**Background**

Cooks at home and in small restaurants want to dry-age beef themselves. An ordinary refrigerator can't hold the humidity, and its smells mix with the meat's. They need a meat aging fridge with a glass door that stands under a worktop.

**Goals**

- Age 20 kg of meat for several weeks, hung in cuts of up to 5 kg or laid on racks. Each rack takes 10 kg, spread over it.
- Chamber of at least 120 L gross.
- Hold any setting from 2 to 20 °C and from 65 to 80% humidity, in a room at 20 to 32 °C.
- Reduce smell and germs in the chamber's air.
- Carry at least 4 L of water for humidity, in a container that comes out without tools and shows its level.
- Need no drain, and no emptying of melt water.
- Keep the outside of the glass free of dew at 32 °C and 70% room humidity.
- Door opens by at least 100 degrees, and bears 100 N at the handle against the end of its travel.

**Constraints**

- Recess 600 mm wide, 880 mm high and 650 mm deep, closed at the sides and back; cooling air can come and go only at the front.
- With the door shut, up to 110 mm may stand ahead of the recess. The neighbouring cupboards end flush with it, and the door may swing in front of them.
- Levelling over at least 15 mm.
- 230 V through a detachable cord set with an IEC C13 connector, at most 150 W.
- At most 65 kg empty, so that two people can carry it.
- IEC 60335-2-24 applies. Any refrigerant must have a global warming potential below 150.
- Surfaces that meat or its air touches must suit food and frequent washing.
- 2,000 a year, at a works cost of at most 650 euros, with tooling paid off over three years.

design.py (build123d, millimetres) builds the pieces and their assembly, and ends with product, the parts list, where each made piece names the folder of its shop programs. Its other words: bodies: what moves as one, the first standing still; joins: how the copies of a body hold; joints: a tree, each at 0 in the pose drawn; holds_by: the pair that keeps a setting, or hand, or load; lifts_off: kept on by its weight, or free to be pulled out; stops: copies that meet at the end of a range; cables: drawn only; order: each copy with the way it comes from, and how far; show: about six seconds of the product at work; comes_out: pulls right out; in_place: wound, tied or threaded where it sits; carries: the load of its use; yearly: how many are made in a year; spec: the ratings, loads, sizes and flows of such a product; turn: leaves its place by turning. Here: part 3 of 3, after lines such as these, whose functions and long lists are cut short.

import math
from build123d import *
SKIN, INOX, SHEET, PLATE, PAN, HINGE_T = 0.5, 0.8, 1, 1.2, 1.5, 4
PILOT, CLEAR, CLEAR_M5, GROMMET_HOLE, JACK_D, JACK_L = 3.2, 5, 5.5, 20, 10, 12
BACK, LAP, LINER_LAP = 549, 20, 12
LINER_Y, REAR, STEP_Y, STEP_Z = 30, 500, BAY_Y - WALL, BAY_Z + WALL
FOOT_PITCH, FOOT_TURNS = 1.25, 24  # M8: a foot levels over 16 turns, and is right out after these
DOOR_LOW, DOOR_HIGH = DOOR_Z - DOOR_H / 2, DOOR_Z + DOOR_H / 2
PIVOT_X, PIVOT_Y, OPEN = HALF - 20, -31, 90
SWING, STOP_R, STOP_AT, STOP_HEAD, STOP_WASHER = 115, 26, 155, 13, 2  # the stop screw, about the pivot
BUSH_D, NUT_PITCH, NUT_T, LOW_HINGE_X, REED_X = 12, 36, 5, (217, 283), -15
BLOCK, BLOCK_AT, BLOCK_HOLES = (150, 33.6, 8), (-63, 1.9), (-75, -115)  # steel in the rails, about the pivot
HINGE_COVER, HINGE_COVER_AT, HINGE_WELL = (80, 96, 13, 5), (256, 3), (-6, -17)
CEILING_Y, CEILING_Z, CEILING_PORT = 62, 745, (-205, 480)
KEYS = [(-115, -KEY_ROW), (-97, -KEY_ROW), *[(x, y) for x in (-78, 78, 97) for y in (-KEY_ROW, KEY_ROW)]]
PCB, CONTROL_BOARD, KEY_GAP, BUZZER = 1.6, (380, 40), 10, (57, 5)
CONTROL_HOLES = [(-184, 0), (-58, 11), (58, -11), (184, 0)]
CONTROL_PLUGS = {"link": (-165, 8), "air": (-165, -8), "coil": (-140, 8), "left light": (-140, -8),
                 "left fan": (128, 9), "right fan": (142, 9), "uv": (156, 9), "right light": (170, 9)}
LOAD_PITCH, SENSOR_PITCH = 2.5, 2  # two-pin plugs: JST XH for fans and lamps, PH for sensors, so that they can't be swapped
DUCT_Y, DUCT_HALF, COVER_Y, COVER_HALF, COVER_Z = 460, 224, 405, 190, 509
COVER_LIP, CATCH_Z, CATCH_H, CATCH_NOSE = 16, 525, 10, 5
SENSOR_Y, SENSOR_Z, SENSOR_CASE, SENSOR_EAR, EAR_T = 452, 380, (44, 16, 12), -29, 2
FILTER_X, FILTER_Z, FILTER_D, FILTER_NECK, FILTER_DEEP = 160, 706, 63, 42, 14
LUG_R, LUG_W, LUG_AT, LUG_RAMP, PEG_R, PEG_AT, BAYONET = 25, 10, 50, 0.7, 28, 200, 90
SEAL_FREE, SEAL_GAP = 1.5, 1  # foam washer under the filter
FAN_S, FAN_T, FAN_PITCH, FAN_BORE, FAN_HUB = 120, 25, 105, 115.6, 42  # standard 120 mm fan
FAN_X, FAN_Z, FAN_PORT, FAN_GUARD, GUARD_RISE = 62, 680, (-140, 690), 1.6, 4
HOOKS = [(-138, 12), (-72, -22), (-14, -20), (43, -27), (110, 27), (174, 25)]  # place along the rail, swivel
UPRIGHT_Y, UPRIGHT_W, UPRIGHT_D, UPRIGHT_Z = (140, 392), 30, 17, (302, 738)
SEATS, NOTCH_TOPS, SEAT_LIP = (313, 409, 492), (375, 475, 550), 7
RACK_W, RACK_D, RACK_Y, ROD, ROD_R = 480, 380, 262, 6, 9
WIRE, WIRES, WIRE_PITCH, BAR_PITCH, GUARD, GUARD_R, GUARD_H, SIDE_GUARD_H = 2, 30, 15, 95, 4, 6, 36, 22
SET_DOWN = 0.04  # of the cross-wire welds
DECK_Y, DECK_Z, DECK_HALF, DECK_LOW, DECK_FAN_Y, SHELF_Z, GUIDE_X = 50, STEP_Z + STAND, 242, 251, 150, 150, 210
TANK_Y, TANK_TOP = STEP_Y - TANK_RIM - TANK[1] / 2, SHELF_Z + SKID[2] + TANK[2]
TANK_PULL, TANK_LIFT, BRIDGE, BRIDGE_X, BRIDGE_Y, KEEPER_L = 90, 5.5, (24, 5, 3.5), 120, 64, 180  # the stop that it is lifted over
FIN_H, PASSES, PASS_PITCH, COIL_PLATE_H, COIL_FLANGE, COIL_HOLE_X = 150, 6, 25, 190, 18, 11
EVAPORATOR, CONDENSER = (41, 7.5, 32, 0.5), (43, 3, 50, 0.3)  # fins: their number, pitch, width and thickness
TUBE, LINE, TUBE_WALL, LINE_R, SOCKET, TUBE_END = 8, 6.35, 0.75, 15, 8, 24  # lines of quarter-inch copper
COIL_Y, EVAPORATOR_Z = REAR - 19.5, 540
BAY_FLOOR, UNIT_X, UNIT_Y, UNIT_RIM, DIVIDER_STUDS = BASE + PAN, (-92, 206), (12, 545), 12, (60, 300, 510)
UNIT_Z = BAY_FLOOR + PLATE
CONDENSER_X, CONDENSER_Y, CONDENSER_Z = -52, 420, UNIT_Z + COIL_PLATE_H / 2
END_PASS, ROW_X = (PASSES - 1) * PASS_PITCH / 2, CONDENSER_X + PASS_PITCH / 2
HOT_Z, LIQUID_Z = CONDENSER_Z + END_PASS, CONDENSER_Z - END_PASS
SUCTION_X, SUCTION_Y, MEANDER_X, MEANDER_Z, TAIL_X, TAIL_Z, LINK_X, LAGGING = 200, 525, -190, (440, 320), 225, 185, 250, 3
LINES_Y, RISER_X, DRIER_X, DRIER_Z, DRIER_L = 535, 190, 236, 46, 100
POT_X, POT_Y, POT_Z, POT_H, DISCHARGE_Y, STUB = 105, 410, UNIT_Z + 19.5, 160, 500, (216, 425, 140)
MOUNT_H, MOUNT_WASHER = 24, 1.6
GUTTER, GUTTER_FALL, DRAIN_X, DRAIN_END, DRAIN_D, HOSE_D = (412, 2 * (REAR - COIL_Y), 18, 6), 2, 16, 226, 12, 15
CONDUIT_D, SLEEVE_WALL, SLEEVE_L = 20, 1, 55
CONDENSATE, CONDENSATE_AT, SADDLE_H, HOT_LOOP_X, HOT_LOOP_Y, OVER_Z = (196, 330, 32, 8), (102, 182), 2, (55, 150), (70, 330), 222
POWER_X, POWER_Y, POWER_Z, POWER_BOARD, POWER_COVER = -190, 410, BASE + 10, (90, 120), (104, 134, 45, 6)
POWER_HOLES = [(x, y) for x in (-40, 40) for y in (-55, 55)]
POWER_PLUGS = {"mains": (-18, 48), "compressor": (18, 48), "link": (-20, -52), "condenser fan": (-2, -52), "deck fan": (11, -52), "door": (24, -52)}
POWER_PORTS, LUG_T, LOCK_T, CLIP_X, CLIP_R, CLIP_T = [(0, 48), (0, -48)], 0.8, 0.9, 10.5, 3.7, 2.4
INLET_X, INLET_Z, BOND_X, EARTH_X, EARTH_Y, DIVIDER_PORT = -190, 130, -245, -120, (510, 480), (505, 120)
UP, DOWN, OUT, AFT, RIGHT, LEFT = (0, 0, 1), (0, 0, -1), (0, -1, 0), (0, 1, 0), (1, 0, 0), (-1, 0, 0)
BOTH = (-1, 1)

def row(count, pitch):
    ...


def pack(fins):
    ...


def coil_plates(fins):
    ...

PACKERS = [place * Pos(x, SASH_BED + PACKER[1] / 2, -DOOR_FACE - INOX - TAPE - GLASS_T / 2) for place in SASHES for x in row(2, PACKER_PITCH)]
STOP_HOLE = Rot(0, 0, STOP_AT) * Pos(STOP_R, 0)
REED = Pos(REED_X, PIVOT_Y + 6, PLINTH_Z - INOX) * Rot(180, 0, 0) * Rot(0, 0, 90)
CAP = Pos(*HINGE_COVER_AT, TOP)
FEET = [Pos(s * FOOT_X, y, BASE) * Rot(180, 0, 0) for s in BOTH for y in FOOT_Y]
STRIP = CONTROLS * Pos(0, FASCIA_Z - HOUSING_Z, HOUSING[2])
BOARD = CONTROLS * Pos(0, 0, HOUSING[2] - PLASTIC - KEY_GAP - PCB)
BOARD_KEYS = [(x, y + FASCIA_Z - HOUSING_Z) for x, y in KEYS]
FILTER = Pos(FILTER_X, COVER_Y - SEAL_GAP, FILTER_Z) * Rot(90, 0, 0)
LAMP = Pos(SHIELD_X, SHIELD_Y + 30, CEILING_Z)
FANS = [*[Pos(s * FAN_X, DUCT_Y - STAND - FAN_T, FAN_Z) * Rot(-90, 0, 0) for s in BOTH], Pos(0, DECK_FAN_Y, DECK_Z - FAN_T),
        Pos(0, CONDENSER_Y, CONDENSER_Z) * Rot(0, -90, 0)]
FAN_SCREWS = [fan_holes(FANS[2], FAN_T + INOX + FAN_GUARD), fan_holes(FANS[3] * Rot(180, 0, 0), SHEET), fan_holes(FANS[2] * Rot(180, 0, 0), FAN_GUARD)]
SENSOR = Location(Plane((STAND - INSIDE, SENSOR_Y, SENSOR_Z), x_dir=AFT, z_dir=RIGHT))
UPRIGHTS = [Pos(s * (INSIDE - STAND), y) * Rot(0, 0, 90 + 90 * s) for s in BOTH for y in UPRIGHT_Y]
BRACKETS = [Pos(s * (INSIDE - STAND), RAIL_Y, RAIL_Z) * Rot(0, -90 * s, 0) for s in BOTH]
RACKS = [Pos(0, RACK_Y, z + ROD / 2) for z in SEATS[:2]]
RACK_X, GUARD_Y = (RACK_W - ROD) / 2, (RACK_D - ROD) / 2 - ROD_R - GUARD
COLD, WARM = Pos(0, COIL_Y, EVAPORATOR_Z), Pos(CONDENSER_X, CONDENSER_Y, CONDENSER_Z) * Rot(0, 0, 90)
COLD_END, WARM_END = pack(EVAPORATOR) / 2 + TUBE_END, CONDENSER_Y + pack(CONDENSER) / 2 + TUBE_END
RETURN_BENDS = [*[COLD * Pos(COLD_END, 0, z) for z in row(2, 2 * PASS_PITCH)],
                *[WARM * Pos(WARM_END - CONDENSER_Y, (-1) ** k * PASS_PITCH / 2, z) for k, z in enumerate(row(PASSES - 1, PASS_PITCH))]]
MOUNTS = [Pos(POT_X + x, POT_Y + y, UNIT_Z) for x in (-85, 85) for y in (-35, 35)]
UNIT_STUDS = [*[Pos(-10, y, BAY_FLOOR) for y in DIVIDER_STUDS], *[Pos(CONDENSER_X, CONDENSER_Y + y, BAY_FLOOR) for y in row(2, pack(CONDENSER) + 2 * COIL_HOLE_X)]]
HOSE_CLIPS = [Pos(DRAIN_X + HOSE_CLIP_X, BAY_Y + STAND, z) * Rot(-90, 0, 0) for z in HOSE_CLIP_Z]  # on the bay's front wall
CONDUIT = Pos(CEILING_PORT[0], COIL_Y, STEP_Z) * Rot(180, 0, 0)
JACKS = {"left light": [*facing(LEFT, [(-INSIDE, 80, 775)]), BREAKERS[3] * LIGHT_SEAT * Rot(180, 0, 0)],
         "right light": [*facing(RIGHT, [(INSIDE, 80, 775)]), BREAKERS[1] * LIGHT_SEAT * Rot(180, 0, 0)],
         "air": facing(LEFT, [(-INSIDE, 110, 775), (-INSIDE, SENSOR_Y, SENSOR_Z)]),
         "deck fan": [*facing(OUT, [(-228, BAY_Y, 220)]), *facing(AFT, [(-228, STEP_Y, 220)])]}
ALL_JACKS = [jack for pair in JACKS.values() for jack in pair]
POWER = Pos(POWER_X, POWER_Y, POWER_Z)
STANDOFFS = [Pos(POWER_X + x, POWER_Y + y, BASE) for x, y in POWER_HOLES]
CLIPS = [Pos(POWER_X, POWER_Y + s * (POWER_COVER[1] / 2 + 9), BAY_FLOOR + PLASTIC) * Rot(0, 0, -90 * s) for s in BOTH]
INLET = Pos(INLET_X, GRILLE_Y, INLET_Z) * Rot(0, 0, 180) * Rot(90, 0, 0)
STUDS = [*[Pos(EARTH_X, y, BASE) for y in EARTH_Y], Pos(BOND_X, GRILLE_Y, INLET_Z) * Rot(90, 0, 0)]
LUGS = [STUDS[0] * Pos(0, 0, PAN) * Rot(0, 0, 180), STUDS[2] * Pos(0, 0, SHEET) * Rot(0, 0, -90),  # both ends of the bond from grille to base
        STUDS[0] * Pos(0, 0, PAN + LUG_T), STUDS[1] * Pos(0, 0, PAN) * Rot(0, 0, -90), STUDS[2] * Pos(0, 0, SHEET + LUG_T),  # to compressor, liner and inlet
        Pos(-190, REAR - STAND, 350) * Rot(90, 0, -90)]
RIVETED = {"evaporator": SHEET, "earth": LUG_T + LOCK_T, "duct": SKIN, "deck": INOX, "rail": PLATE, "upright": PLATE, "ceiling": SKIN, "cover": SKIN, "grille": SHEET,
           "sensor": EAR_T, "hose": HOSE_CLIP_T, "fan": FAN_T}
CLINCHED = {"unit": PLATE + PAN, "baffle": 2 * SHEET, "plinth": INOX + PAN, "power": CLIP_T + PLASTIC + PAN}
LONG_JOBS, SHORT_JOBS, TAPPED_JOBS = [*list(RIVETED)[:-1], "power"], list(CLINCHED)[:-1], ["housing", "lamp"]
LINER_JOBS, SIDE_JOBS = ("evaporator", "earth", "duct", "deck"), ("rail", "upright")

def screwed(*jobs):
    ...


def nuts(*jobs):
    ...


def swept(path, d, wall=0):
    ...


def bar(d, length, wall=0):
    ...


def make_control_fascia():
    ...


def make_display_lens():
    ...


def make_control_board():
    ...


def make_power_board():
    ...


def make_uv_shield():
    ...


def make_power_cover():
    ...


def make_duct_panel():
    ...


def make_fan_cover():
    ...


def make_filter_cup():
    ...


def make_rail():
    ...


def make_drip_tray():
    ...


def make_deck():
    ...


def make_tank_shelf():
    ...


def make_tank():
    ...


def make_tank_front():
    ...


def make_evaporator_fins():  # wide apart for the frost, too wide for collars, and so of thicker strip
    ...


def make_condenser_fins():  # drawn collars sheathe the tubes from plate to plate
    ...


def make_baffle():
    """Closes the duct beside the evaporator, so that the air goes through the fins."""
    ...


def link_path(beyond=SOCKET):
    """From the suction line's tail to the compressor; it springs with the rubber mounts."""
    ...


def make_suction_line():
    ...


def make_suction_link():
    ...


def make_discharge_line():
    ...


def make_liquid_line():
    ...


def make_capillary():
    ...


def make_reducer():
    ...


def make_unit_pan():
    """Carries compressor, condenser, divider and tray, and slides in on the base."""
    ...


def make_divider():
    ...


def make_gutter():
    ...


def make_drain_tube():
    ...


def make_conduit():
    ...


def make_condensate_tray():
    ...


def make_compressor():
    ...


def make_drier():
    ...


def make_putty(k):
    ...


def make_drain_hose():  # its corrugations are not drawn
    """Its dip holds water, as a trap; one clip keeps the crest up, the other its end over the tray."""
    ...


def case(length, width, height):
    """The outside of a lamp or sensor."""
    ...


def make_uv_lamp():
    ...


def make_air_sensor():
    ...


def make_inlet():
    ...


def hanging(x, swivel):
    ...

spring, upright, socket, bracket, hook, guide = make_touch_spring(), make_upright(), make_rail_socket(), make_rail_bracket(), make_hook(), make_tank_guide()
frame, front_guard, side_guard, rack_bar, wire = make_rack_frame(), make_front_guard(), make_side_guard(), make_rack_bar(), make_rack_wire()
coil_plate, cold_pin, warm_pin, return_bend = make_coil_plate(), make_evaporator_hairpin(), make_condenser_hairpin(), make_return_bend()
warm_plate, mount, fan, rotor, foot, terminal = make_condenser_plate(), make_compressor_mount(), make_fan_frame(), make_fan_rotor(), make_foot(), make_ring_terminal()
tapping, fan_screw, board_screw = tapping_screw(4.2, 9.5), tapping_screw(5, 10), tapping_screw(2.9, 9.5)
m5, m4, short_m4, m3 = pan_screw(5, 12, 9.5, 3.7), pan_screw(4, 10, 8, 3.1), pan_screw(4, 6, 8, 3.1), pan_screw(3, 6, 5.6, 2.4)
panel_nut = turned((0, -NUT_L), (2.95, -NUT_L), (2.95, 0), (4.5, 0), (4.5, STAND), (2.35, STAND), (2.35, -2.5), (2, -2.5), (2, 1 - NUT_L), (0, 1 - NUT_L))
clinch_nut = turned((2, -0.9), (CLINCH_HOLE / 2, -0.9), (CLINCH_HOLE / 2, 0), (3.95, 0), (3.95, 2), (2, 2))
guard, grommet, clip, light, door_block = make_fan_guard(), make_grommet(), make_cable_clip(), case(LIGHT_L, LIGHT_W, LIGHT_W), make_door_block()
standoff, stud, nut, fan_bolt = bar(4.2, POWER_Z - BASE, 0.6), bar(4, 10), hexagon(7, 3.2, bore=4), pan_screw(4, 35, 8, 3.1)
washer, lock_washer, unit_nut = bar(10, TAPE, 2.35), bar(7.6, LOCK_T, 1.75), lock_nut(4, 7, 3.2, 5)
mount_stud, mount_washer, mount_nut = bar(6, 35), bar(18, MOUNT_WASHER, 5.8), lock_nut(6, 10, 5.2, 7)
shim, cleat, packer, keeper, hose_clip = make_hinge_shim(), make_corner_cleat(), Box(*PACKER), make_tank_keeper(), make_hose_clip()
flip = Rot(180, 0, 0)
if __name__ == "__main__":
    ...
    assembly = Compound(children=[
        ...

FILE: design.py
        STRIP * make_control_fascia(),  # Control fascia-1
        STRIP * make_display_lens(),  # Display lens-1
        BOARD * make_control_board(),  # Control board-1

        *[BOARD * Pos(x, y, PCB) * spring for x, y in BOARD_KEYS],  # Touch spring
        *[BOARD * Pos(x, y) * flip * board_screw for x, y in CONTROL_HOLES],  # Board screw
        make_uv_shield(),  # UV shield-1
        LAMP * flip * make_uv_lamp(),  # UV lamp-1
        make_duct_panel(),  # Duct panel-1
        make_fan_cover(),  # Fan cover-1
        FILTER * make_filter_cup(),  # Filter cup-1
        FILTER * flip * bar(FILTER_NECK - 2, 10),  # Carbon pad-1
        FILTER * flip * bar(2 * LUG_R + 2, SEAL_FREE, LUG_R + 1 - FILTER_NECK / 2),  # Filter washer-1
        *[place * fan for place in FANS],  # Fan frame
        *[place * rotor for place in FANS],  # Fan rotor
        *[place * fan_screw for places in FAN_SCREWS for place in places],  # Fan screw
        *[place * fan_bolt for place in screwed("fan")],  # Fan bolt
        *[FANS[2] * place * guard for place in (Pos(0, 0, FAN_T + INOX), flip)],  # Fan guard
        SENSOR * make_air_sensor(),  # Air sensor-1
        COLD * Pos(-14.5 * EVAPORATOR[1], 10, FIN_H / 2 + 5) * flip * case(EVAPORATOR[1] - EVAPORATOR[3], 8, 30),  # Coil sensor-1
        REED * case(28, 13, 6),  # Door sensor-1
        BRACKETS[0] * Pos(0, 0, PLATE + 0.5) * make_rail(),  # Rail-1
        *[place * bracket for place in BRACKETS],  # Rail bracket
        *[place * Pos(0, 0, PLATE) * socket for place in BRACKETS],  # Rail socket

        *[hanging(x, swivel) * hook for x, swivel in HOOKS],  # Hook
        *[place * upright for place in UPRIGHTS],  # Upright
        *[rack * frame for rack in RACKS],  # Rack frame
        *[rack * front_guard for rack in RACKS],  # Front guard
        *[rack * Pos(s * RACK_X, 0) * side_guard for rack in RACKS for s in BOTH],  # Side guard
        *[rack * Pos(ROD - RACK_W / 2, y) * Rot(0, 90, 0) * rack_bar for rack in RACKS for y in row(3, BAR_PITCH)],  # Rack bar
        *[rack * Pos(x, RACK_D / 2 - 1, (ROD + WIRE) / 2 - SET_DOWN) * Rot(90, 0, 0) * wire for rack in RACKS for x in row(WIRES, WIRE_PITCH)],  # Rack wire
        RACKS[0] * Pos(0, 0, ROD / 2 + WIRE - SET_DOWN) * make_drip_tray(),  # Drip tray-1
        make_deck(),  # Deck-1
        *[Pos(0, 0, (SHELF_Z + DECK_Z) / 2) * Rot(0, turn, 0) * guide for turn in (180, 0)],  # Tank guide

        *[Pos(0, TANK_Y - 5) * Rot(0, 0, turn) * keeper for turn in (180, 0)],  # Tank keeper
        make_tank_shelf(),  # Tank shelf-1
        Pos(0, TANK_Y, TANK_TOP) * flip * make_tank(),  # Tank-1
        make_tank_front(),  # Tank front-1
        COLD * Rot(0, 90, 0) * Pos(0, 0, -pack(EVAPORATOR) / 2) * make_evaporator_fins(),  # Evaporator fins-1
        WARM * Rot(0, 90, 0) * Pos(0, 0, -pack(CONDENSER) / 2) * make_condenser_fins(),  # Condenser fins-1
        *[COLD * place * coil_plate for place in coil_plates(EVAPORATOR)],  # Coil plate
        *[WARM * place * warm_plate for place in coil_plates(CONDENSER)],  # Condenser plate
        *[COLD * Pos(0, 0, z) * cold_pin for z in row(3, 2 * PASS_PITCH)],  # Evaporator hairpin
        *[WARM * Pos(0, 0, z) * Rot(90, 0, 0) * warm_pin for z in row(PASSES, PASS_PITCH)],  # Condenser hairpin
        *[place * return_bend for place in RETURN_BENDS],  # Return bend
        COLD * Pos(COLD_END, 0, -END_PASS) * Rot(0, 90, 0) * make_reducer(),  # Reducer-1
        make_capillary(),  # Capillary-1
        make_suction_line(),  # Suction line-1
        make_suction_link(),  # Suction link-1
        swept(link_path(-2), TUBE + 2 * LAGGING, LAGGING),  # Lagging-1
        make_discharge_line(),  # Discharge line-1
        make_liquid_line(),  # Liquid line-1
        Pos(DRIER_X, LINES_Y, DRIER_Z + DRIER_L) * flip * make_drier(),  # Drier-1
        make_unit_pan(),  # Unit pan-1
        *[place * stud for place in UNIT_STUDS],  # Unit stud
        *[place * Pos(0, 0, PLATE + SHEET) * unit_nut for place in UNIT_STUDS],  # Unit nut
        make_compressor(),  # Compressor-1
        *[place * mount for place in MOUNTS],  # Compressor mount
        *[place * Pos(0, 0, -PLATE) * mount_stud for place in MOUNTS],  # Mount stud
        *[place * Pos(0, 0, MOUNT_H) * mount_washer for place in MOUNTS],  # Mount washer
        *[place * Pos(0, 0, MOUNT_H + MOUNT_WASHER) * mount_nut for place in MOUNTS],  # Mount nut
        make_putty(0),  # Inlet putty-1
        make_putty(1),  # Outlet putty-1
        make_putty(2),  # Bay putty-1
        make_divider(),  # Divider-1
        make_baffle(),  # Baffle-1
        Pos(DRAIN_X, COIL_Y, STEP_Z + GUTTER[2]) * flip * make_gutter(),  # Gutter-1
        Pos(DRAIN_X, COIL_Y, DRAIN_END) * make_drain_tube(),  # Drain tube-1
        make_drain_hose(),  # Drain hose-1
        *[place * hose_clip for place in HOSE_CLIPS],  # Hose clip
        CONDUIT * make_conduit(),  # Conduit-1
        CONDUIT * Pos(0, 0, SLEEVE_L - 20) * bar(CONDUIT_D - 2 * SLEEVE_WALL, 20),  # Conduit seal-1
        Pos(*CONDENSATE_AT, UNIT_Z + CONDENSATE[2]) * flip * make_condensate_tray(),  # Condensate tray-1
        *[place * standoff for place in STANDOFFS],  # Standoff
        POWER * make_power_board(),  # Power board-1
        *[POWER * Pos(x, y, PCB) * m3 for x, y in POWER_HOLES],  # Standoff screw
        Pos(POWER_X, POWER_Y, BAY_FLOOR) * make_power_cover(),  # Power cover-1
        *[place * clip for place in CLIPS],  # Cable clip
        INLET * make_inlet(),  # Inlet-1
        *[place * stud for place in STUDS],  # Earth stud
        *[place * terminal for place in LUGS],  # Ring terminal
        *[place * Pos(0, 0, LUG_T) * lock_washer for place in LUGS[2:]],  # Lock washer
        *[place * Pos(0, 0, LUG_T + LOCK_T) * nut for place in LUGS[2:5]],  # Earth nut
        *[place * panel_nut for place in nuts(*RIVETED)],  # Panel nut
        *[place * clinch_nut for place in nuts(*CLINCHED)],  # Clinch nut
        *[place * m4 for place in screwed(*LONG_JOBS)],  # Screw
        *[place * short_m4 for place in screwed(*SHORT_JOBS)],  # Short screw, nylon patch
        *[place * tapping for place in screwed(*TAPPED_JOBS)],  # Tapping screw
    ])


def made(material, finish, *names, **words):
    return {name: {"folder": name.lower().replace(" ", "_"), "material": material, "finish": finish, **words} for name in names}


def unit(name, material, finish, grams, **words):
    return {"bought": name, "material": material, "finish": finish, "grams": grams, **words}


def thread(male, d, pitch, start, end):
    return {"male": male, "d": d, "pitch": pitch, "from": start, "to": end}


def some(name, *numbers):
    return [f"{name}-{n}" for n in numbers]


def every(name, count, first=1):
    return some(name, *range(first, first + count))


def join(kind, ones, others):
    return [[a, b, kind] for a in ones for b in others]


def put(copies, way, travel):
    return {"put": [copies] if isinstance(copies, str) else copies, "from": list(way), "travel": travel}


def led_in(copy, *path):
    return {"put": [copy], "path": path}


def group(name, first, *steps):
    return {"group": name, "steps": [{"put": first}, *steps]}


def locked(name):
    """Bought with a dry nylon patch on the thread, DIN 267-28."""
    return f"{name} screw, nylon patch"


def numbered(kinds, places, jobs):
    """Copy and place of these jobs' screws or nuts."""
    return [(f"{kind}-{n}", place) for kind, all_jobs in kinds.items()
            for n, (job, place) in enumerate(((job, place) for job in all_jobs for place in places(job)), 1) if job in jobs]


def by_direction(copies, travel):
    steps = {}
    for copy, place in copies:
        steps.setdefault(tuple(round(v) for v in place.z_axis.direction), []).append(copy)
    return [put(alike, way, travel) for way, alike in steps.items()]


def nut_copies(*jobs):
    return numbered({"Panel nut": RIVETED, "Clinch nut": CLINCHED}, nuts, jobs)


def fasten(*jobs):
    return by_direction(numbered({"Screw": LONG_JOBS, locked("Short"): SHORT_JOBS, "Fan bolt": ["fan"], "Tapping screw": TAPPED_JOBS}, screwed, jobs), 60)


def set_nuts(*jobs):
    return by_direction(nut_copies(*jobs), 20)


def nut_joins(job, sheets):
    copies = nut_copies(job)
    return [[copy, sheets[k * len(sheets) // len(copies)], "crimp" if job in RIVETED else "press"] for k, (copy, _) in enumerate(copies)]


def earth_steps(lugs, k, way):
    return [*[put(lug, way, 15) for lug in some("Ring terminal", *lugs)], put(f"Lock washer-{k}", way, 15), put(f"Earth nut-{k}", way, 15)]


def fan_copies(k):
    return [f"Fan frame-{k}", f"Fan rotor-{k}"]


def coil_steps(plate, fins, way, hairpins, length, bends):
    """The hairpins go through the far end plate while an anvil backs it; fins and near plate follow over their legs."""
    back = tuple(-v for v in way)
    return [[f"{plate}-2"], put(hairpins, back, length), put(fins, way, length), put(f"{plate}-1", way, TUBE_END + 6), put(bends, way, 12)]


def jack_steps(*numbers):
    return by_direction([(f"Lead socket-{n}", ALL_JACKS[n - 1] * Rot(180, 0, 0)) for n in numbers], 15)


def rack_copies(k):
    return [f"Rack frame-{k}", f"Front guard-{k}", *every("Side guard", 2, 2 * k - 1), *every("Rack bar", 3, 3 * k - 2), *every("Rack wire", WIRES, WIRES * (k - 1) + 1)]


def rack_joins(k):
    frame, guard, *rest = rack_copies(k)
    return [*join("weld", [frame], [guard, *rest]), *join("weld", [guard], rest[:2])]


def rack_steps(k):
    return [group(f"rack {k}", [f"Rack frame-{k}"], put(every("Rack bar", 3, 3 * k - 2), UP, 10), put(every("Rack wire", WIRES, WIRES * (k - 1) + 1), UP, 10),
                  put(f"Front guard-{k}", UP, 10), put(every("Side guard", 2, 2 * k - 1), UP, 10)),
            led_in(f"@rack {k}", (0, 0, SEAT_LIP + 1), (0, -500, 0))]


def hook_step(k, swivel):
    ahead = Vector(OUT).rotate(Axis.Z, swivel)
    return led_in(f"Hook-{k}", (0, 0, 4), ahead * 12 + (0, 0, 36), ahead * 30)


def lead(d, finish, *points):
    points = [p.position if isinstance(p, Location) else Vector(p) for p in points]
    ways = [(b - a).normalized() for a, b in zip(points, points[1:])]
    return {"d": d, "finish": finish, "through": [["cabinet", p, (a + b).normalized()] for p, a, b in zip(points, ways[:1] + ways, ways + ways[-1:])]}


def twin(*points, pitch=LOAD_PITCH):
    """Both leads of a low-voltage part, from the two pins of its plug."""
    points = [p.position if isinstance(p, Location) else Vector(p) for p in points]
    return [lead(1.3, colour, *[p + Vector((pitch / 2, 0, 0) if k < 2 else (0.55, 0.55, 0.55)) * s for k, p in enumerate(points)])
            for colour, s in (("red plastic", -1), ("black rubber", 1))]


def from_controls(plug):
    return [BOARD * Pos(*CONTROL_PLUGS[plug], z) for z in (0, -25)]


def down_the_duct(dx, dy):
    x, y = CEILING_PORT[0] + dx, CEILING_PORT[1] + dy
    return [(dx - 145, 130, 772), (dx - 145, 430, 772), (x + 20, y - 10, 778), (x, y, CEILING_Z + 15), (x, y, CEILING_Z - 15)]


def to_fans(dx):
    return [*down_the_duct(dx, -3), *[(FAN_PORT[0] + dx, DUCT_Y + dy, FAN_PORT[1]) for dy in (14, -10)]]


def in_foam(name, *bends):
    start, end = JACKS[name]
    return [start * Pos(0, 0, -15), start * Pos(0, 0, JACK_L + 6), *bends, end * Pos(0, 0, JACK_L + 6), end]


def from_power(plug, dx=0):
    x, y = POWER_PLUGS[plug]
    return [POWER * Pos(x + dx, y, PCB), POWER * Pos(x + dx, y, 16), *[POWER * Pos((x + dx) / 8, math.copysign(POWER_PORTS[0][1], y), z) for z in (32, 48)]]


def clipped(k, dz=0):
    return [CLIPS[k] * Pos(-CLIP_X, y, CLIP_R + dz) for y in (-12, 12)]


def to_compressor(dz):
    y, z = DIVIDER_PORT[0], DIVIDER_PORT[1] + dz
    return [(-100, 528, z - 20), (-75, 541, z - 8), (-30, 541, z - 8), (-18, y, z), (14, y, z), (70, y + 14, z + 4), (POT_X + 15, y + 14, z + 10), (POT_X + 15, POT_Y + 94, z + 10)]


STAINLESS, STEEL, BLACK = "stainless steel 304", "steel DC01", "black plastic"
FAN = "axial fan 120 x 120 x 25, 12 V, 135 m3/h, ribbed frame"
COMPRESSOR = "hermetic compressor R600a, 230 V 90 W, with starter, thermal protector and sleeved rubber mounts"
SASH_COPIES = ["Bottom rail-1", "Hinge stile-1", "Top rail-1", "Handle stile-1"]
GASKET_COPIES = ["Gasket rail-1", "Gasket stile-1", "Gasket rail-2", "Gasket stile-2"]
MAGNET_COPIES = ["Short magnet strip-1", "Long magnet strip-1", "Short magnet strip-2", "Long magnet strip-2"]
BREAKER_COPIES = ["Breaker rail-1", "Breaker stile-1", "Breaker rail-2", "Breaker stile-2"]
SIDES = ["Left side-1", "Right side-1"]
RACK_PLAY = (RACK_Y + RACK_D / 2 - DUCT_Y, RACK_Y - BAR_PITCH - ROD / 2 - UPRIGHT_Y[0] - UPRIGHT_W / 2)  # in their notches
LINER_SIDES, PUTTIES = ["Left liner side-1", "Right liner side-1"], ["Inlet putty-1", "Outlet putty-1", "Bay putty-1"]
COLD_PINS, WARM_PINS = every("Evaporator hairpin", 3), every("Condenser hairpin", PASSES)
NUT_SHEETS = {**dict.fromkeys(LINER_JOBS, ["Liner-1"]), **dict.fromkeys(SIDE_JOBS, LINER_SIDES), **dict.fromkeys(["unit", "power"], ["Base pan-1"]),
              "ceiling": every("Ceiling bearer", 2), "cover": ["Ceiling panel-1"], "fan": ["Duct panel-1"], "sensor": LINER_SIDES[:1], "grille": SIDES,
              "plinth": every("Plinth bracket", 2), "baffle": some("Coil plate", 2, 1), "hose": ["Cabinet floor-1"]}
EARTH_LUGS = [lug * Pos(17, 0, 2.2) for lug in LUGS]

product = {
    "name": "Dry-aging meat cabinet",
    "yearly": 2000,
    "pieces": {
        **made(STEEL, "black paint", "Left side", "Right side", "Top panel", "Cabinet floor", "Back panel", "Rear grille"),
        **made("galvanised steel DX51D", "zinc steel", "Divider", "Unit pan"),
        **made("structural steel S355", "black paint", "Base pan", "Plinth bracket"),
        **made("structural steel S355", "zinc steel", "Bottom hinge", "Tip guard"),
        **made("structural steel S355", "zinc steel", "Top hinge", threads=[thread(False, 4, 0.7, *[(CAP * Pos(*HINGE_WELL, z)).position for z in (0, HINGE_T)])]),
        **made("mild steel S235", "zinc steel", "Nut plate", threads=[thread(False, 5, 0.8, (x, 0, 0), (x, 0, -NUT_T)) for x in row(2, NUT_PITCH)]),
        **made("mild steel S235", "zinc steel", "Door block", threads=[thread(False, d, pitch, at, Vector(at) + (0, 0, BLOCK[2]))
                                                                       for d, pitch, at in ((8, 1.25, STOP_HOLE.position), *[(5, 0.8, (x, 0, 0)) for x in BLOCK_HOLES])]),
        **made(STAINLESS, "stainless steel", "Hinge pin", set=True),
        **made(STAINLESS, "stainless steel", "Plinth", "Liner", "Left liner side", "Right liner side", "Ceiling bearer", "Ceiling panel", "UV shield", "Duct panel", "Fan cover",
               "Door skin", "Handle bar", "Rail", "Rail bracket", "Rail socket", "Hook", "Upright", "Rack frame", "Front guard", "Side guard", "Rack bar",
               "Rack wire", "Drip tray", "Deck", "Tank guide", "Tank keeper", "Tank shelf", "Tank front", "Touch spring"),
        **made("aluminium 6061-T6", "aluminium", "Handle post"),
        **made("aluminium 6063-T6", "aluminium", "Corner cleat"),
        **made("aluminium 3003-H14", "aluminium", "Evaporator fins", "Condenser fins"),
        **made("aluminium 5052-H32", "aluminium", "Coil plate", "Condenser plate", "Baffle", "Hinge shim"),
        **made("copper", "copper", "Evaporator hairpin", "Condenser hairpin", "Return bend", "Capillary", "Suction line", "Suction link", "Liquid line", "Reducer"),
        **made("copper", "black paint", "Discharge line"),
        **made("PVC", BLACK, "Breaker rail", "Breaker stile", "Bottom rail", "Hinge stile", "Top rail", "Handle stile"),
        **made("TPE", "black rubber", "Gasket rail", "Gasket stile"),
        **made("ABS", BLACK, "Hinge cover", "Control housing", "Filter cup", "Gutter", "Drain tube", "Conduit"),
        **made("ABS V0", BLACK, "Power cover"),
        **made("PP", BLACK, "Condensate tray"),
        **made("SAN", "clear", "Tank"),
        **made("acrylic", "#ccd2dc plastic", "Control fascia"),
        **made("acrylic", "smoked clear", "Display lens"),
        **made("FR4", "black", "Control board"),
        **made("FR4", "green", "Power board"),
        "Compressor": unit(COMPRESSOR, "mild steel S235", "black steel", 6000),
        "Compressor mount": unit(COMPRESSOR, "rubber", "black rubber", 15),
        "Drier": unit("spun copper filter drier 16 x 100, for 1/4 inch and 2 mm", "copper", "copper", 28),
        "Insulation": unit("two-part polyurethane foam resin, 40 kg/m3", "polyurethane resin", "#e8dca0 plastic", 3150),

        **{f"{port} putty": unit("two-part polyurethane sealing resin", "resin", "grey resin", grams) for port, grams in (("Inlet", 3), ("Outlet", 3), ("Bay", 6))},
        "Conduit seal": unit("non-setting butyl sealing putty", "butyl rubber", "grey rubber", 8),
        "Lagging": unit("self-adhesive foam insulating tape 3 x 50", "foam", "black rubber", 2),
        "Drain hose": unit("corrugated PVC drain hose 12 x 15, with a plain cuff", "soft PVC", "grey plastic", 20, tube=HOSE_D),
        "Hose clip": unit("nylon P-clip 15 mm, 12 wide, M4, black", "PA6", BLACK, 1.6, flexible=True),
        "Lead socket": unit("sealed socket 10 x 12, moulded on a low-voltage lead", "PA6", BLACK, 1),
        "Setting block": unit("self-adhesive glazing block 60 x 24 x 4", "rubber EPDM", "black rubber", 7),
        "Stop washer": unit("spring lock washer M8, DIN 7980, square section, 8.1 x 12.7 x 2", "zinc steel", "zinc steel", 1.2),
        "Mount washer": unit("large or penny washer ISO7093 M6, 18 x 1.6, zinc steel", "mild steel", "zinc steel", 2.8),
        "Fan frame": unit(FAN, "PBT-GF30", BLACK, 101),
        "Fan rotor": unit(FAN, "PBT-GF30", "dark grey plastic", 70),
        "Fan guard": unit("wire finger guard 120", STAINLESS, "chrome", 35),
        "LED bar": unit("LED light bar 680 x 12, 12 V 2 W, self-adhesive", "PC", "white plastic", 60),
        "UV lamp": unit("UV-C LED lamp 140 x 20, 12 V 3 W", "PC", "#9fe8dc plastic", 40),
        "Air sensor": unit("humidity and temperature sensor 5 V, in a vented case with a screw ear", "ABS", "white plastic", 8),
        "Coil sensor": unit("NTC sensor 10k in a fin clip", "PA6", BLACK, 3),
        "Door sensor": unit("reed sensor 28 x 13, self-adhesive", "ABS", "white plastic", 4),
        "Glazing": unit("triple low-emissivity glazing 511 x 666 x 25, toughened", "glass", "clear", 7900),
        "Glazing tape": unit("double-sided glazing tape 15 x 1", "foam", "black rubber", 10),
        "Skin tape": unit("double-sided foam tape 50 x 1", "foam", "black rubber", 30),
        "Short magnet strip": unit("magnetic rubber strip 9 x 3 x 556", "rubber", "black rubber", 48),
        "Long magnet strip": unit("magnetic rubber strip 9 x 3 x 711", "rubber", "black rubber", 62),
        "Carbon pad": unit("activated carbon foam pad 40 x 10", "foam", "black rubber", 2),
        "Filter washer": unit("self-adhesive foam washer 52 x 42 x 1.5", "foam", "black rubber", 0.2),

        "Hinge bush": unit("flanged plain bush 10 x 12 x 10, flange 18, plastic", "PA6", "dark grey plastic", 0.7),
        "Foot": unit("adjustable foot M8 x 40, plastic base 25 x 12 with a hexagon, 100 kg", "zinc steel", BLACK, 20, threads=[thread(True, 8, FOOT_PITCH, (0, 0, 12), (0, 0, 52))]),
        "Rivet nut": unit("blind rivet nut M8, flat head, sheet 0.5-3, steel", "zinc steel", "zinc steel", 6.7, threads=[thread(False, 8, FOOT_PITCH, (0, 0, -8.5), (0, 0, -16.5))]),
        "Panel nut": unit("closed-end rivet nut M4, flat head 9 x 1, sheet 0.5-2, stainless", STAINLESS, "stainless steel", 1.8, threads=[thread(False, 4, 0.7, (0, 0, -2.5), (0, 0, -10))]),
        "Inlet": unit("IEC appliance inlet C14, 10 A, with fuse, snap-in, 1 mm panel", "PA6", BLACK, 17),  # a 5 x 20 fuse, T 3.15 A, in its drawer; it and the cord set are not drawn
        "Cable clip": unit("nylon P-clip 5 mm, 10 wide, M4, black", "PA6", BLACK, 0.6, flexible=True),
        "Lock washer": unit("spring lock washer M4, DIN 127 B, 4.1 x 7.6 x 0.9", "zinc steel", "zinc steel", 0.2),
        "Grommet": unit("nylon snap bushing for a 20 mm hole in sheet to 1 mm", "PA6", BLACK, 0.9, flexible=True),
        "Ring terminal": unit("earth lug for an M4 stud, crimped on 1 mm2", "copper", "tin", 0.8),
        **{name: {"bought": size, "material": STAINLESS, "finish": "stainless steel"} for name, size in {
            "Screw": "ISO7045 M4x10", locked("Short"): "ISO7045 M4x6", "Tapping screw": "TAPPING 4.2x9.5", "Fan screw": "TAPPING 5x10",
            "Fan bolt": "ISO7045 M4x35", "Board screw": "TAPPING 2.9x9.5"}.items()},
        **{name: {"bought": size} for name, size in {
            **dict.fromkeys(map(locked, ("Hinge", "Block", "Handle")), "ISO7045 M5x12"), locked("Stop"): "ISO4762 M8x10",
            "Mount stud": "STUD M6x35", "Mount nut": "ISO7040 M6", "Unit stud": "STUD M4x10", "Unit nut": "ISO10511 M4",
            "Cover screw": "ISO7045 M4x6", "Spacing washer": "ISO7089 M5", "Clinch nut": "CLINCH M4", "Standoff": "STANDOFF M3x10", "Standoff screw": "ISO7045 M3x6",
            "Earth stud": "STUD M4x10", "Earth nut": "ISO4032 M4", "Door magnet": "MAGNET 10x3"}.items()},
    },
    "bodies": {
        "cabinet": [],
        "door": ["Door skin-1", *SASH_COPIES, *GASKET_COPIES, *MAGNET_COPIES, "Glazing-1", "Glazing tape-1", "Skin tape-1", "Door magnet-1", "Handle bar-1",
                 *every(locked("Stop"), 1), "Stop washer-1", *every(locked("Block"), 4), *every("Corner cleat", 4), *every("Setting block", len(PACKERS)),
                 *[copy for name in ("Hinge bush", "Hinge shim", "Door block", "Handle post", "Spacing washer", locked("Handle")) for copy in every(name, 2)]],
        "tank": ["Tank-1", "Tank front-1"],
        "filter": ["Filter cup-1", "Carbon pad-1", "Filter washer-1"],
        "rack 1": [*rack_copies(1), "Drip tray-1"],
        "rack 2": rack_copies(2),
        **{f"fan {k}": [f"Fan rotor-{k}"] for k in range(1, 5)},
        **{f"foot {k}": [f"Foot-{k}"] for k in range(1, 5)},
    },
    "joins": [
        *join("weld", SIDES, ["Base pan-1", "Cabinet floor-1", "Top panel-1", "Back panel-1"]),  # spot welds
        *join("weld", ["Cabinet floor-1"], ["Base pan-1", "Back panel-1"]), ["Top panel-1", "Back panel-1", "weld"],
        *join("weld", ["Base pan-1"], every("Plinth bracket", 2)),
        *join("weld", ["Liner-1"], LINER_SIDES + every("Ceiling bearer", 2)),  # spot welds; the silicone that coves the seams is not drawn
        *join("glue", ["Insulation-1"], [*SIDES, "Top panel-1", "Cabinet floor-1", "Back panel-1", "Liner-1", *LINER_SIDES, *BREAKER_COPIES, "Conduit-1", "Drain tube-1",
                                         "Suction line-1", *PUTTIES, *every("Lead socket", len(ALL_JACKS))]),  # the foam bonds to all it meets
        ["Conduit seal-1", "Conduit-1", "glue"],  # thumbed in round the cables, where it sticks and can be picked out again
        ["Drain hose-1", "Drain tube-1", "glue"], *join("clamp", every("Hose clip", 2), ["Drain hose-1"]), ["Lagging-1", "Suction link-1", "glue"],
        *join("glue", ["Gutter-1"], ["Drain tube-1", "Liner-1"]),  # cemented into the tube, and sealed to the rear wall
        ["Nut plate-3", "Top panel-1", "glue"], ["UV shield-1", "Ceiling panel-1", "weld"],  # taped in before foaming; spot welded
        ["Tip guard-1", "Top panel-1", "rests"],  # drawn without its 2 mm of play; the screws that hold it to the recess are not drawn
        *[pair for job, sheets in NUT_SHEETS.items() for pair in nut_joins(job, sheets)],  # the rivet nuts' folded collars are not drawn
        *[[strip, panel, "snap"] for strip, panel in zip(BREAKER_COPIES, ["Cabinet floor-1", SIDES[1], "Top panel-1", SIDES[0]])],
        *[[f"LED bar-{k}", f"Breaker stile-{k}", "glue"] for k in (1, 2)],
        *join("crimp", ["Base pan-1"], every("Rivet nut", 4)), *join("press", ["Base pan-1"], [*every("Standoff", 4), *every("Earth stud", 2)]),
        *join("press", ["Unit pan-1"], [*every("Mount stud", 4), *every("Unit stud", len(UNIT_STUDS))]),
        ["Earth stud-3", "Rear grille-1", "press"],  # studs, standoffs and clinch nuts clinch themselves, on spots kept free of paint
        ["Hinge pin-1", "Bottom hinge-1", "stake"], ["Hinge pin-2", "Top hinge-1", "stake"],
        *[[GASKET_COPIES[k], GASKET_COPIES[k - 1], "weld"] for k in range(4)],  # hot-knife mitres, cut without the 1 mm that melts
        *[pair for k in range(4) for pair in join("glue", [f"Corner cleat-{k + 1}"], [SASH_COPIES[k], SASH_COPIES[k - 3]])],
        *[pair for k in range(4) for pair in join("glue", every("Setting block", 2, 2 * k + 1), [SASH_COPIES[k]])],
        *[[gasket, member, "snap"] for gasket, member in zip(GASKET_COPIES, SASH_COPIES)],
        *join("glue", ["Skin tape-1"], [*SASH_COPIES, "Glazing-1", "Door skin-1"]), *join("glue", ["Glazing tape-1"], [*SASH_COPIES, "Glazing-1"]),
        *[[f"Hinge bush-{k}", f"Door block-{k}", "press"] for k in (1, 2)],  # sold oversize for an H7 seat, and drawn at its size
        ["Door magnet-1", "Bottom rail-1", "glue"], *join("glue", ["Handle bar-1"], every("Handle post", 2)),
        *join("glue", ["Control housing-1"], ["Control fascia-1", "Display lens-1"]), *join("solder", ["Control board-1"], every("Touch spring", len(KEYS))),
        *[[f"Grommet-{k}", sheet, "snap"] for k, sheet in enumerate(["Ceiling panel-1", "Divider-1", "Baffle-1", "Duct panel-1"], 1)],
        ["Inlet-1", "Rear grille-1", "snap"], ["Filter washer-1", "Filter cup-1", "glue"],
        ["Carbon pad-1", "Filter cup-1", "press"], ["Tank front-1", "Tank-1", "glue"], ["Condensate tray-1", "Unit pan-1", "rests"],
        ["Door sensor-1", "Plinth-1", "glue"], ["Coil sensor-1", "Evaporator fins-1", "clamp"],
        *[[f"Rail socket-{k}", f"Rail bracket-{k}", "weld"] for k in (1, 2)], ["Rail-1", "Rail socket-1", "weld"],  # the other end slips in its socket
        *join("rests", every("Hook", len(HOOKS)), ["Rail-1"]),
        *rack_joins(1), *rack_joins(2), *join("rests", ["Drip tray-1"], some("Rack wire", 5, WIRES - 4)),
        *join("weld", every("Tank guide", 2), ["Deck-1", "Tank shelf-1"]), *[[f"Tank keeper-{k}", f"Tank guide-{k}", "weld"] for k in (1, 2)],
        # The tubes are slid in loose and then expanded into fins and end plates; they are drawn and bent at their final size
        *join("press", ["Evaporator fins-1", *every("Coil plate", 2)], COLD_PINS), *join("press", ["Condenser fins-1", *every("Condenser plate", 2)], WARM_PINS),
        *[[f"Return bend-{n + k}", pin, "solder"] for pins, n in ((COLD_PINS, 1), (WARM_PINS, 3)) for k in range(len(pins) - 1) for pin in pins[k:k + 2]],
        *[[a, b, "solder"] for a, b in (  # in the order of flow; these and the return bends are brazed by torch
            ("Compressor-1", "Discharge line-1"), ("Discharge line-1", WARM_PINS[-1]), (WARM_PINS[0], "Liquid line-1"),
            ("Liquid line-1", "Drier-1"), ("Drier-1", "Capillary-1"), ("Capillary-1", "Reducer-1"), ("Reducer-1", COLD_PINS[0]),
            (COLD_PINS[-1], "Suction line-1"), ("Suction line-1", "Suction link-1"), ("Suction link-1", "Compressor-1"))],
        ["Capillary-1", "Suction line-1", "solder"],  # soft soldered side by side, as a heat exchanger
    ],
    "joints": [
        # The gasket's magnet strips hold the door shut; elsewhere it stays where the hand leaves it
        {"name": "door", "type": "hinge", "on": "cabinet", "moves": "door", "at": [PIVOT_X, PIVOT_Y, DOOR_LOW], "axis": UP, "range": [-OPEN, SWING - OPEN], "holds_by": "hand"},
        # Lifted over its stop, the tank comes right out
        {"name": "tank", "type": "slide", "on": "cabinet", "moves": "tank", "at": [0, TANK_Y, SHELF_Z], "axis": OUT, "range": [0, TANK_PULL], "lifts_off": True},
        {"name": "filter", "type": "hinge", "on": "cabinet", "moves": "filter", "at": FILTER.position, "axis": OUT, "range": [0, BAYONET],
         "holds_by": ["Filter washer-1", "Fan cover-1"]},
        # A rack doesn't run out: the range is its play in the notches, and it is lifted over their lips
        *[{"name": f"rack {k}", "type": "slide", "on": "cabinet", "moves": f"rack {k}", "at": rack.position, "axis": OUT, "range": RACK_PLAY, "lifts_off": True}
          for k, rack in enumerate(RACKS, 1)],
        *[{"name": f"fan {k}", "type": "hinge", "on": "cabinet", "moves": f"fan {k}", "at": fan.position, "axis": fan.z_axis.direction} for k, fan in enumerate(FANS, 1)],
        *[{"name": f"foot {k}", "type": "screw", "on": "cabinet", "moves": f"foot {k}", "at": foot.position, "axis": DOWN, "pitch": FOOT_PITCH,
           "range": [0, 360 * FOOT_TURNS], "comes_out": True} for k, foot in enumerate(FEET, 1)],
    ],
    "stops": [
        {"joint": "door", "at": -OPEN, "between": ["Gasket rail-2", "Top panel-1"]},
        {"joint": "door", "at": SWING - OPEN, "between": [*every(locked("Stop"), 1), "Bottom hinge-1"]},
        {"joint": "tank", "at": 0, "between": ["Tank-1", "Liner-1"]},
        {"joint": "tank", "at": TANK_PULL, "between": ["Tank-1", "Tank shelf-1"]},
        *[{"joint": "filter", "at": at, "between": ["Filter cup-1", "Fan cover-1"]} for at in (0, BAYONET)],
        *[{"joint": f"rack {k}", "at": at, "between": pair} for k in (1, 2)
          for at, pair in zip(RACK_PLAY, ([f"Rack frame-{k}", "Duct panel-1"], [f"Rack bar-{3 * k - 2}", "Upright-1"]))],
    ],
    "cables": [
        *[lead(2.4, colour, INLET * Pos(x, 3, -32), INLET * Pos(x, 3, -45), *from_power("mains", dx)[::-1]) for colour, x, dx in (("brown plastic", 7, -3.8), ("blue plastic", -7, 3.8))],
        *[lead(2.4, colour, *from_power("compressor", dx), (dx - 220, 480, 55), *clipped(1, dx / 3), (-140, 500, 50), *to_compressor(dx / 1.3))
          for colour, dx in (("brown plastic", -3.8), ("blue plastic", 3.8))],
        lead(2.4, "green plastic", INLET * Pos(0, 7, -32), INLET * Pos(0, 7, -45), (-212, 510, 140), (-215, 538, 131), EARTH_LUGS[4]),
        lead(2.4, "green plastic", EARTH_LUGS[1], (BOND_X, BACK - 8, 80), (-200, 522, 30), (-160, 513, 22), EARTH_LUGS[0]),
        lead(2.4, "green plastic", EARTH_LUGS[2], (-98, EARTH_Y[0] + 4, 40), *to_compressor(0)),
        lead(2.4, "green plastic", EARTH_LUGS[3], (EARTH_X, 445, 40), (-150, 460, 130), *[CONDUIT * Pos(2.5, 0, z) for z in (70, -12)], (-193, 495, 316), EARTH_LUGS[5]),
        lead(4.5, "grey plastic", *from_controls("link"), *down_the_duct(-2, 0), *[CONDUIT * Pos(-1.5, 0, z) for z in (-15, 70)], (-235, 440, 150), (-250, 340, 60),
             *clipped(0)[::-1], (-160, 340, 60), *from_power("link")[::-1]),
        lead(3, "grey plastic", *from_controls("air"), *in_foam("air", (-270, 125, 760), (-270, SENSOR_Y - 12, SENSOR_Z + 15)), SENSOR),
        *twin(*from_controls("coil"), *down_the_duct(3, 0), (-180, 490, 670), (-115, 490, 650), (-14.5 * EVAPORATOR[1], COIL_Y + 10, EVAPORATOR_Z + FIN_H / 2 + 5),
              pitch=SENSOR_PITCH),
        *twin(*from_controls("left fan"), *to_fans(-1), (-FAN_X - FAN_S / 2, 437, FAN_Z)),
        *twin(*from_controls("right fan"), *to_fans(1), (-158, 445, 660), (-158, 445, 575), (FAN_X + 10, 445, 575), (FAN_X + 10, 437, FAN_Z - FAN_S / 2)),
        *twin(*from_controls("uv"), LAMP * Pos(20, -40, 30), LAMP * Pos(0, 0, 12), LAMP),
        *[wire for name, s in (("left light", -1), ("right light", 1)) for wire in twin(*from_controls(name), *in_foam(name, (s * 270, 70, 560)))],
        *twin(*from_power("deck fan"), (-220, 350, 200), *in_foam("deck fan"), (-226, 262, 224), (-216, 262, 250), (-190, 260, 262), (-60, DECK_FAN_Y, DECK_Z - FAN_T + 2)),
        *twin(*from_power("condenser fan"), (-90, 326, 80), (-30, 326, 85), (-2, CONDENSER_Y - 60, CONDENSER_Z)),
        *twin(*from_power("door"), (-150, 320, 70), (-20, 60, 66), (REED_X, 0, 72), REED * Pos(-14, 0, 3), pitch=SENSOR_PITCH),
    ],
    "order": [
        {"put": ["Base pan-1"]}, put(every("Plinth bracket", 2), OUT, 10), put("Cabinet floor-1", UP, 20), put(SIDES[0], LEFT, 40), put(SIDES[1], RIGHT, 40), put("Top panel-1", UP, 40), put("Back panel-1", AFT, 10),
        put([*every("Rivet nut", 4), *every("Standoff", 4), *every("Earth stud", 2)], DOWN, 20), *set_nuts("plinth", "unit", "power", "grille", "hose"), put(every("Foot", 4), DOWN, 45),
        *[led_in(plate, (0, 5, 0), (-140, 0, 0), (0, -30, 0)) for plate in every("Nut plate", 2)], led_in("Nut plate-3", (-60, 0, -60), (0, -60, 0)),
        group("bottom hinge", ["Bottom hinge-1"], put("Hinge pin-1", UP, 10)), put("@bottom hinge", OUT, 20), put(every(locked("Hinge"), 4), OUT, 15),
        group("exchanger", ["Suction line-1"], put("Capillary-1", OUT, 60)), led_in("@exchanger", (0, 0, 206), (0, -560, 0)),
        group("liner", ["Liner-1"], put(every("Ceiling bearer", 2), OUT, 450), put(LINER_SIDES[0], LEFT, 20), put(LINER_SIDES[1], RIGHT, 20),
              *set_nuts(*LINER_JOBS, *SIDE_JOBS, "sensor", "ceiling")),
        put("@liner", OUT, 520), put(BREAKER_COPIES[::2], OUT, 50), put(BREAKER_COPIES[1::2], OUT, 50),
        group("cold side", *coil_steps("Coil plate", "Evaporator fins-1", RIGHT, COLD_PINS, 360, every("Return bend", 2)), *set_nuts("baffle"), put("Reducer-1", RIGHT, 12)),
        led_in("@cold side", (-14, 0, 0), (0, -520, 0)), *fasten("evaporator"),
        put(["Conduit-1", "Drain tube-1"], UP, 70), *jack_steps(*range(1, len(ALL_JACKS) + 1)), *[{"put": [seal], "in_place": "poured"} for seal in (*PUTTIES, "Insulation-1")],
        group("hose", ["Drain hose-1"], put(every("Hose clip", 2), DOWN, 140)), put("@hose", DOWN, 12), *fasten("hose"),
        led_in("Gutter-1", (0, 0, 15), (0, -520, 0)), put("Coil sensor-1", UP, 30),
        group("divider", ["Divider-1"], put(fan_copies(4), LEFT, 30), put(every("Fan screw", 4, 5), RIGHT, 15), put("Grommet-2", RIGHT, 10)),
        group("condenser", *coil_steps("Condenser plate", "Condenser fins-1", AFT, WARM_PINS, 190, every("Return bend", PASSES - 1, 3))),
        group("warm side", ["Unit pan-1"], put([*every("Mount stud", 4), *every("Unit stud", len(UNIT_STUDS))], DOWN, 40),
              put("@divider", UP, 20), put(every("Unit nut", 3), UP, 12), put("@condenser", UP, 200), *[led_in(nut, (0, 0, 11), (-60, 0, 0)) for nut in every("Unit nut", 2, 4)],
              put(["Compressor-1", *every("Compressor mount", 4)], UP, 40), put(every("Mount washer", 4), UP, 15), put(every("Mount nut", 4), UP, 15),
              put("Condensate tray-1", UP, 20), led_in("Discharge line-1", (0, 9, 0), (0, 0, 220))),
        put("@warm side", AFT, 600), *fasten("unit"), led_in("Suction link-1", (18, 0, 0), (0, 160, 0)),
        group("drier", ["Liquid line-1"], put("Drier-1", DOWN, 12)),
        {**put("@drier", AFT, 80), "turn": {"at": [ROW_X, LINES_Y, LIQUID_Z], "axis": OUT, "angle": 2}},  # the circuit is then evacuated and charged
        {"put": ["Lagging-1"], "in_place": "wound"},
        group("baffle", ["Baffle-1"], put("Grommet-3", UP, 10)), put("@baffle", OUT, 520), *fasten("baffle"),
        put("Ring terminal-6", OUT, 15), put("Lock washer-4", OUT, 15), *fasten("earth"), put("Air sensor-1", RIGHT, 20), *fasten("sensor"),
        put("Power board-1", UP, 10), put(every("Standoff screw", 4), UP, 10), put("Power cover-1", UP, 50), put(every("Cable clip", 2), UP, 10), *fasten("power"),
        *earth_steps((1, 3), 1, UP), *earth_steps((4,), 2, UP),
        group("board", ["Control board-1"], put(every("Touch spring", len(KEYS)), OUT, 10)),
        group("controls", ["Control housing-1"], put("Control fascia-1", OUT, 10), put("Display lens-1", OUT, 10), put("@board", AFT, 25), put(every("Board screw", 4), AFT, 12)),
        group("ceiling", ["Ceiling panel-1"], put("UV shield-1", DOWN, 10), *set_nuts("cover"), put("Grommet-1", DOWN, 10), put("UV lamp-1", AFT, 40),
              put("@controls", OUT, 20), *fasten("lamp", "housing")),
        group("duct", ["Duct panel-1"], *set_nuts("fan"), put("Grommet-4", AFT, 10)), put("@duct", OUT, 520), *fasten("duct"),
        put(fan_copies(1), OUT, 30), put(fan_copies(2), OUT, 30), *fasten("fan"), put("@ceiling", OUT, 520), *fasten("ceiling"),
        led_in("Fan cover-1", (0, 0, -CATCH_NOSE - 0.5), (0, -60, 0), (0, 0, -40), (0, -420, 0)), *fasten("cover"),
        *[group(f"guide {k}", [f"Tank guide-{k}"], put(f"Tank keeper-{k}", way, 10)) for k, way in ((1, RIGHT), (2, LEFT))],

        group("humidifier", ["Tank shelf-1"], put("@guide 1", UP, 10), put("@guide 2", UP, 10), put("Deck-1", UP, 50), put(fan_copies(3), DOWN, 30),
              put("Fan guard-1", UP, 10), put("Fan guard-2", DOWN, 10), put(every("Fan screw", 4), UP, 15),
              *[led_in(screw, (0, 0, -40), (0, -200, 0)) for screw in every("Fan screw", 4, 9)]),
        put("@humidifier", OUT, 300), *fasten("deck"),
        *[group(f"socket {k}", [f"Rail bracket-{k}"], put(f"Rail socket-{k}", way, 10)) for k, way in ((1, RIGHT), (2, LEFT))],
        put("Upright-2", RIGHT, 20), put("Upright-4", LEFT, 20), group("rail", ["Rail-1"], put("@socket 1", LEFT, 30), put("@socket 2", RIGHT, 30)), put("@rail", OUT, 320), *fasten("rail"),
        put("Upright-1", RIGHT, 20), put("Upright-3", LEFT, 20), *fasten("upright"), put(every("LED bar", 2), OUT, 20),
        group("bottom rail", ["Bottom rail-1"], put("Door magnet-1", OUT, 320), put("Door block-1", AFT, 160)),
        group("top rail", ["Top rail-1"], put("Door block-2", AFT, 160)),
        group("gasket head", ["Gasket rail-2"], put("Short magnet strip-2", OUT, 600)),
        group("gasket", ["Gasket rail-1"], put("Short magnet strip-1", OUT, 600), put("Gasket stile-1", AFT, 30), put("Gasket stile-2", OUT, 30),
              put(every("Long magnet strip", 2), UP, 760), put("@gasket head", UP, 30)),
        group("handle", ["Handle bar-1"], put("Handle post-1", DOWN, 20), put("Handle post-2", UP, 20)),
        group("handle stile", ["Handle stile-1"], put("Corner cleat-3", UP, 80), put("Corner cleat-4", DOWN, 80)),
        group("door", ["Hinge stile-1"], put("Corner cleat-1", DOWN, 80), put("Corner cleat-2", UP, 80),
              put("@bottom rail", OUT, 90), put("@top rail", OUT, 90), put("@handle stile", OUT, 90),
              *[put(copies, RIGHT, 40) for copies in ("Glazing tape-1", every("Setting block", len(PACKERS)), "Glazing-1", "Skin tape-1", every("Spacing washer", 2), "Door skin-1", "@handle")],
              put(every("Hinge shim", 2), LEFT, 40), put(every(locked("Handle"), 2), LEFT, 55), put("Stop washer-1", DOWN, 15),
              put(["Hinge bush-1", *every(locked("Block"), 2), *every(locked("Stop"), 1)], DOWN, 15),
              put(["Hinge bush-2", *every(locked("Block"), 2, 3)], UP, 15)),
        group("plinth", ["Plinth-1"], put("Door sensor-1", DOWN, 10)), put("@plinth", OUT, 80), *fasten("plinth"), put("@door", UP, 20),
        group("top hinge", ["Top hinge-1"], put("Hinge pin-2", DOWN, 10)), put("@top hinge", UP, 20), put(every(locked("Hinge"), 2, 5), UP, 15),
        put("Hinge cover-1", UP, 15), put("Cover screw-1", UP, 15), put("@gasket", LEFT, 20),
        group("grille", ["Rear grille-1"], put(["Inlet-1", "Earth stud-3"], AFT, 40), *earth_steps((2, 5), 3, OUT)),

        put("Conduit seal-1", DOWN, 25), put("@grille", AFT, 40), *fasten("grille"),
        group("filter", ["Filter cup-1"], put("Carbon pad-1", AFT, 20), put("Filter washer-1", AFT, 20)),
        {**put("@filter", OUT, 20), "turn": {"at": FILTER.position, "axis": OUT, "angle": BAYONET}},
        group("tank", ["Tank-1"], put("Tank front-1", OUT, 20)), led_in("@tank", (0, 0, BRIDGE[2] + 0.5), (0, -280, 0)), *rack_steps(1), *rack_steps(2),
        led_in("Drip tray-1", (0, 0, GUARD_H), (0, -450, 0)), *[hook_step(k, swivel) for k, (_, swivel) in enumerate(HOOKS, 1)],
        put("Tip guard-1", AFT, 160),  # it stays on the recess, and the cabinet slides in under it
    ],
    "show": [
        {"light": True, "seconds": 0.4}, {"move": {"tank": TANK_PULL}, "seconds": 0.8}, {"move": {"tank": 0}, "seconds": 0.8},
        {"move": {"door": -OPEN}, "seconds": 1.4}, {"move": {f"fan {k}": 1080 for k in range(1, 5)}, "seconds": 1.2, "steady": True}, {"move": {"door": 0}, "seconds": 1.4},
    ],
    "carries": [{"on": ["Rail-1"], "newtons": 200}, *[{"on": every("Rack bar", 3, n), "newtons": 100} for n in (1, 4)]],
    "spec": {"size": [None, None, 860], "grams": 46000, "volts": 230, "watts": 120, "loads": [{"joint": "door", "newtons": 100}]},
}
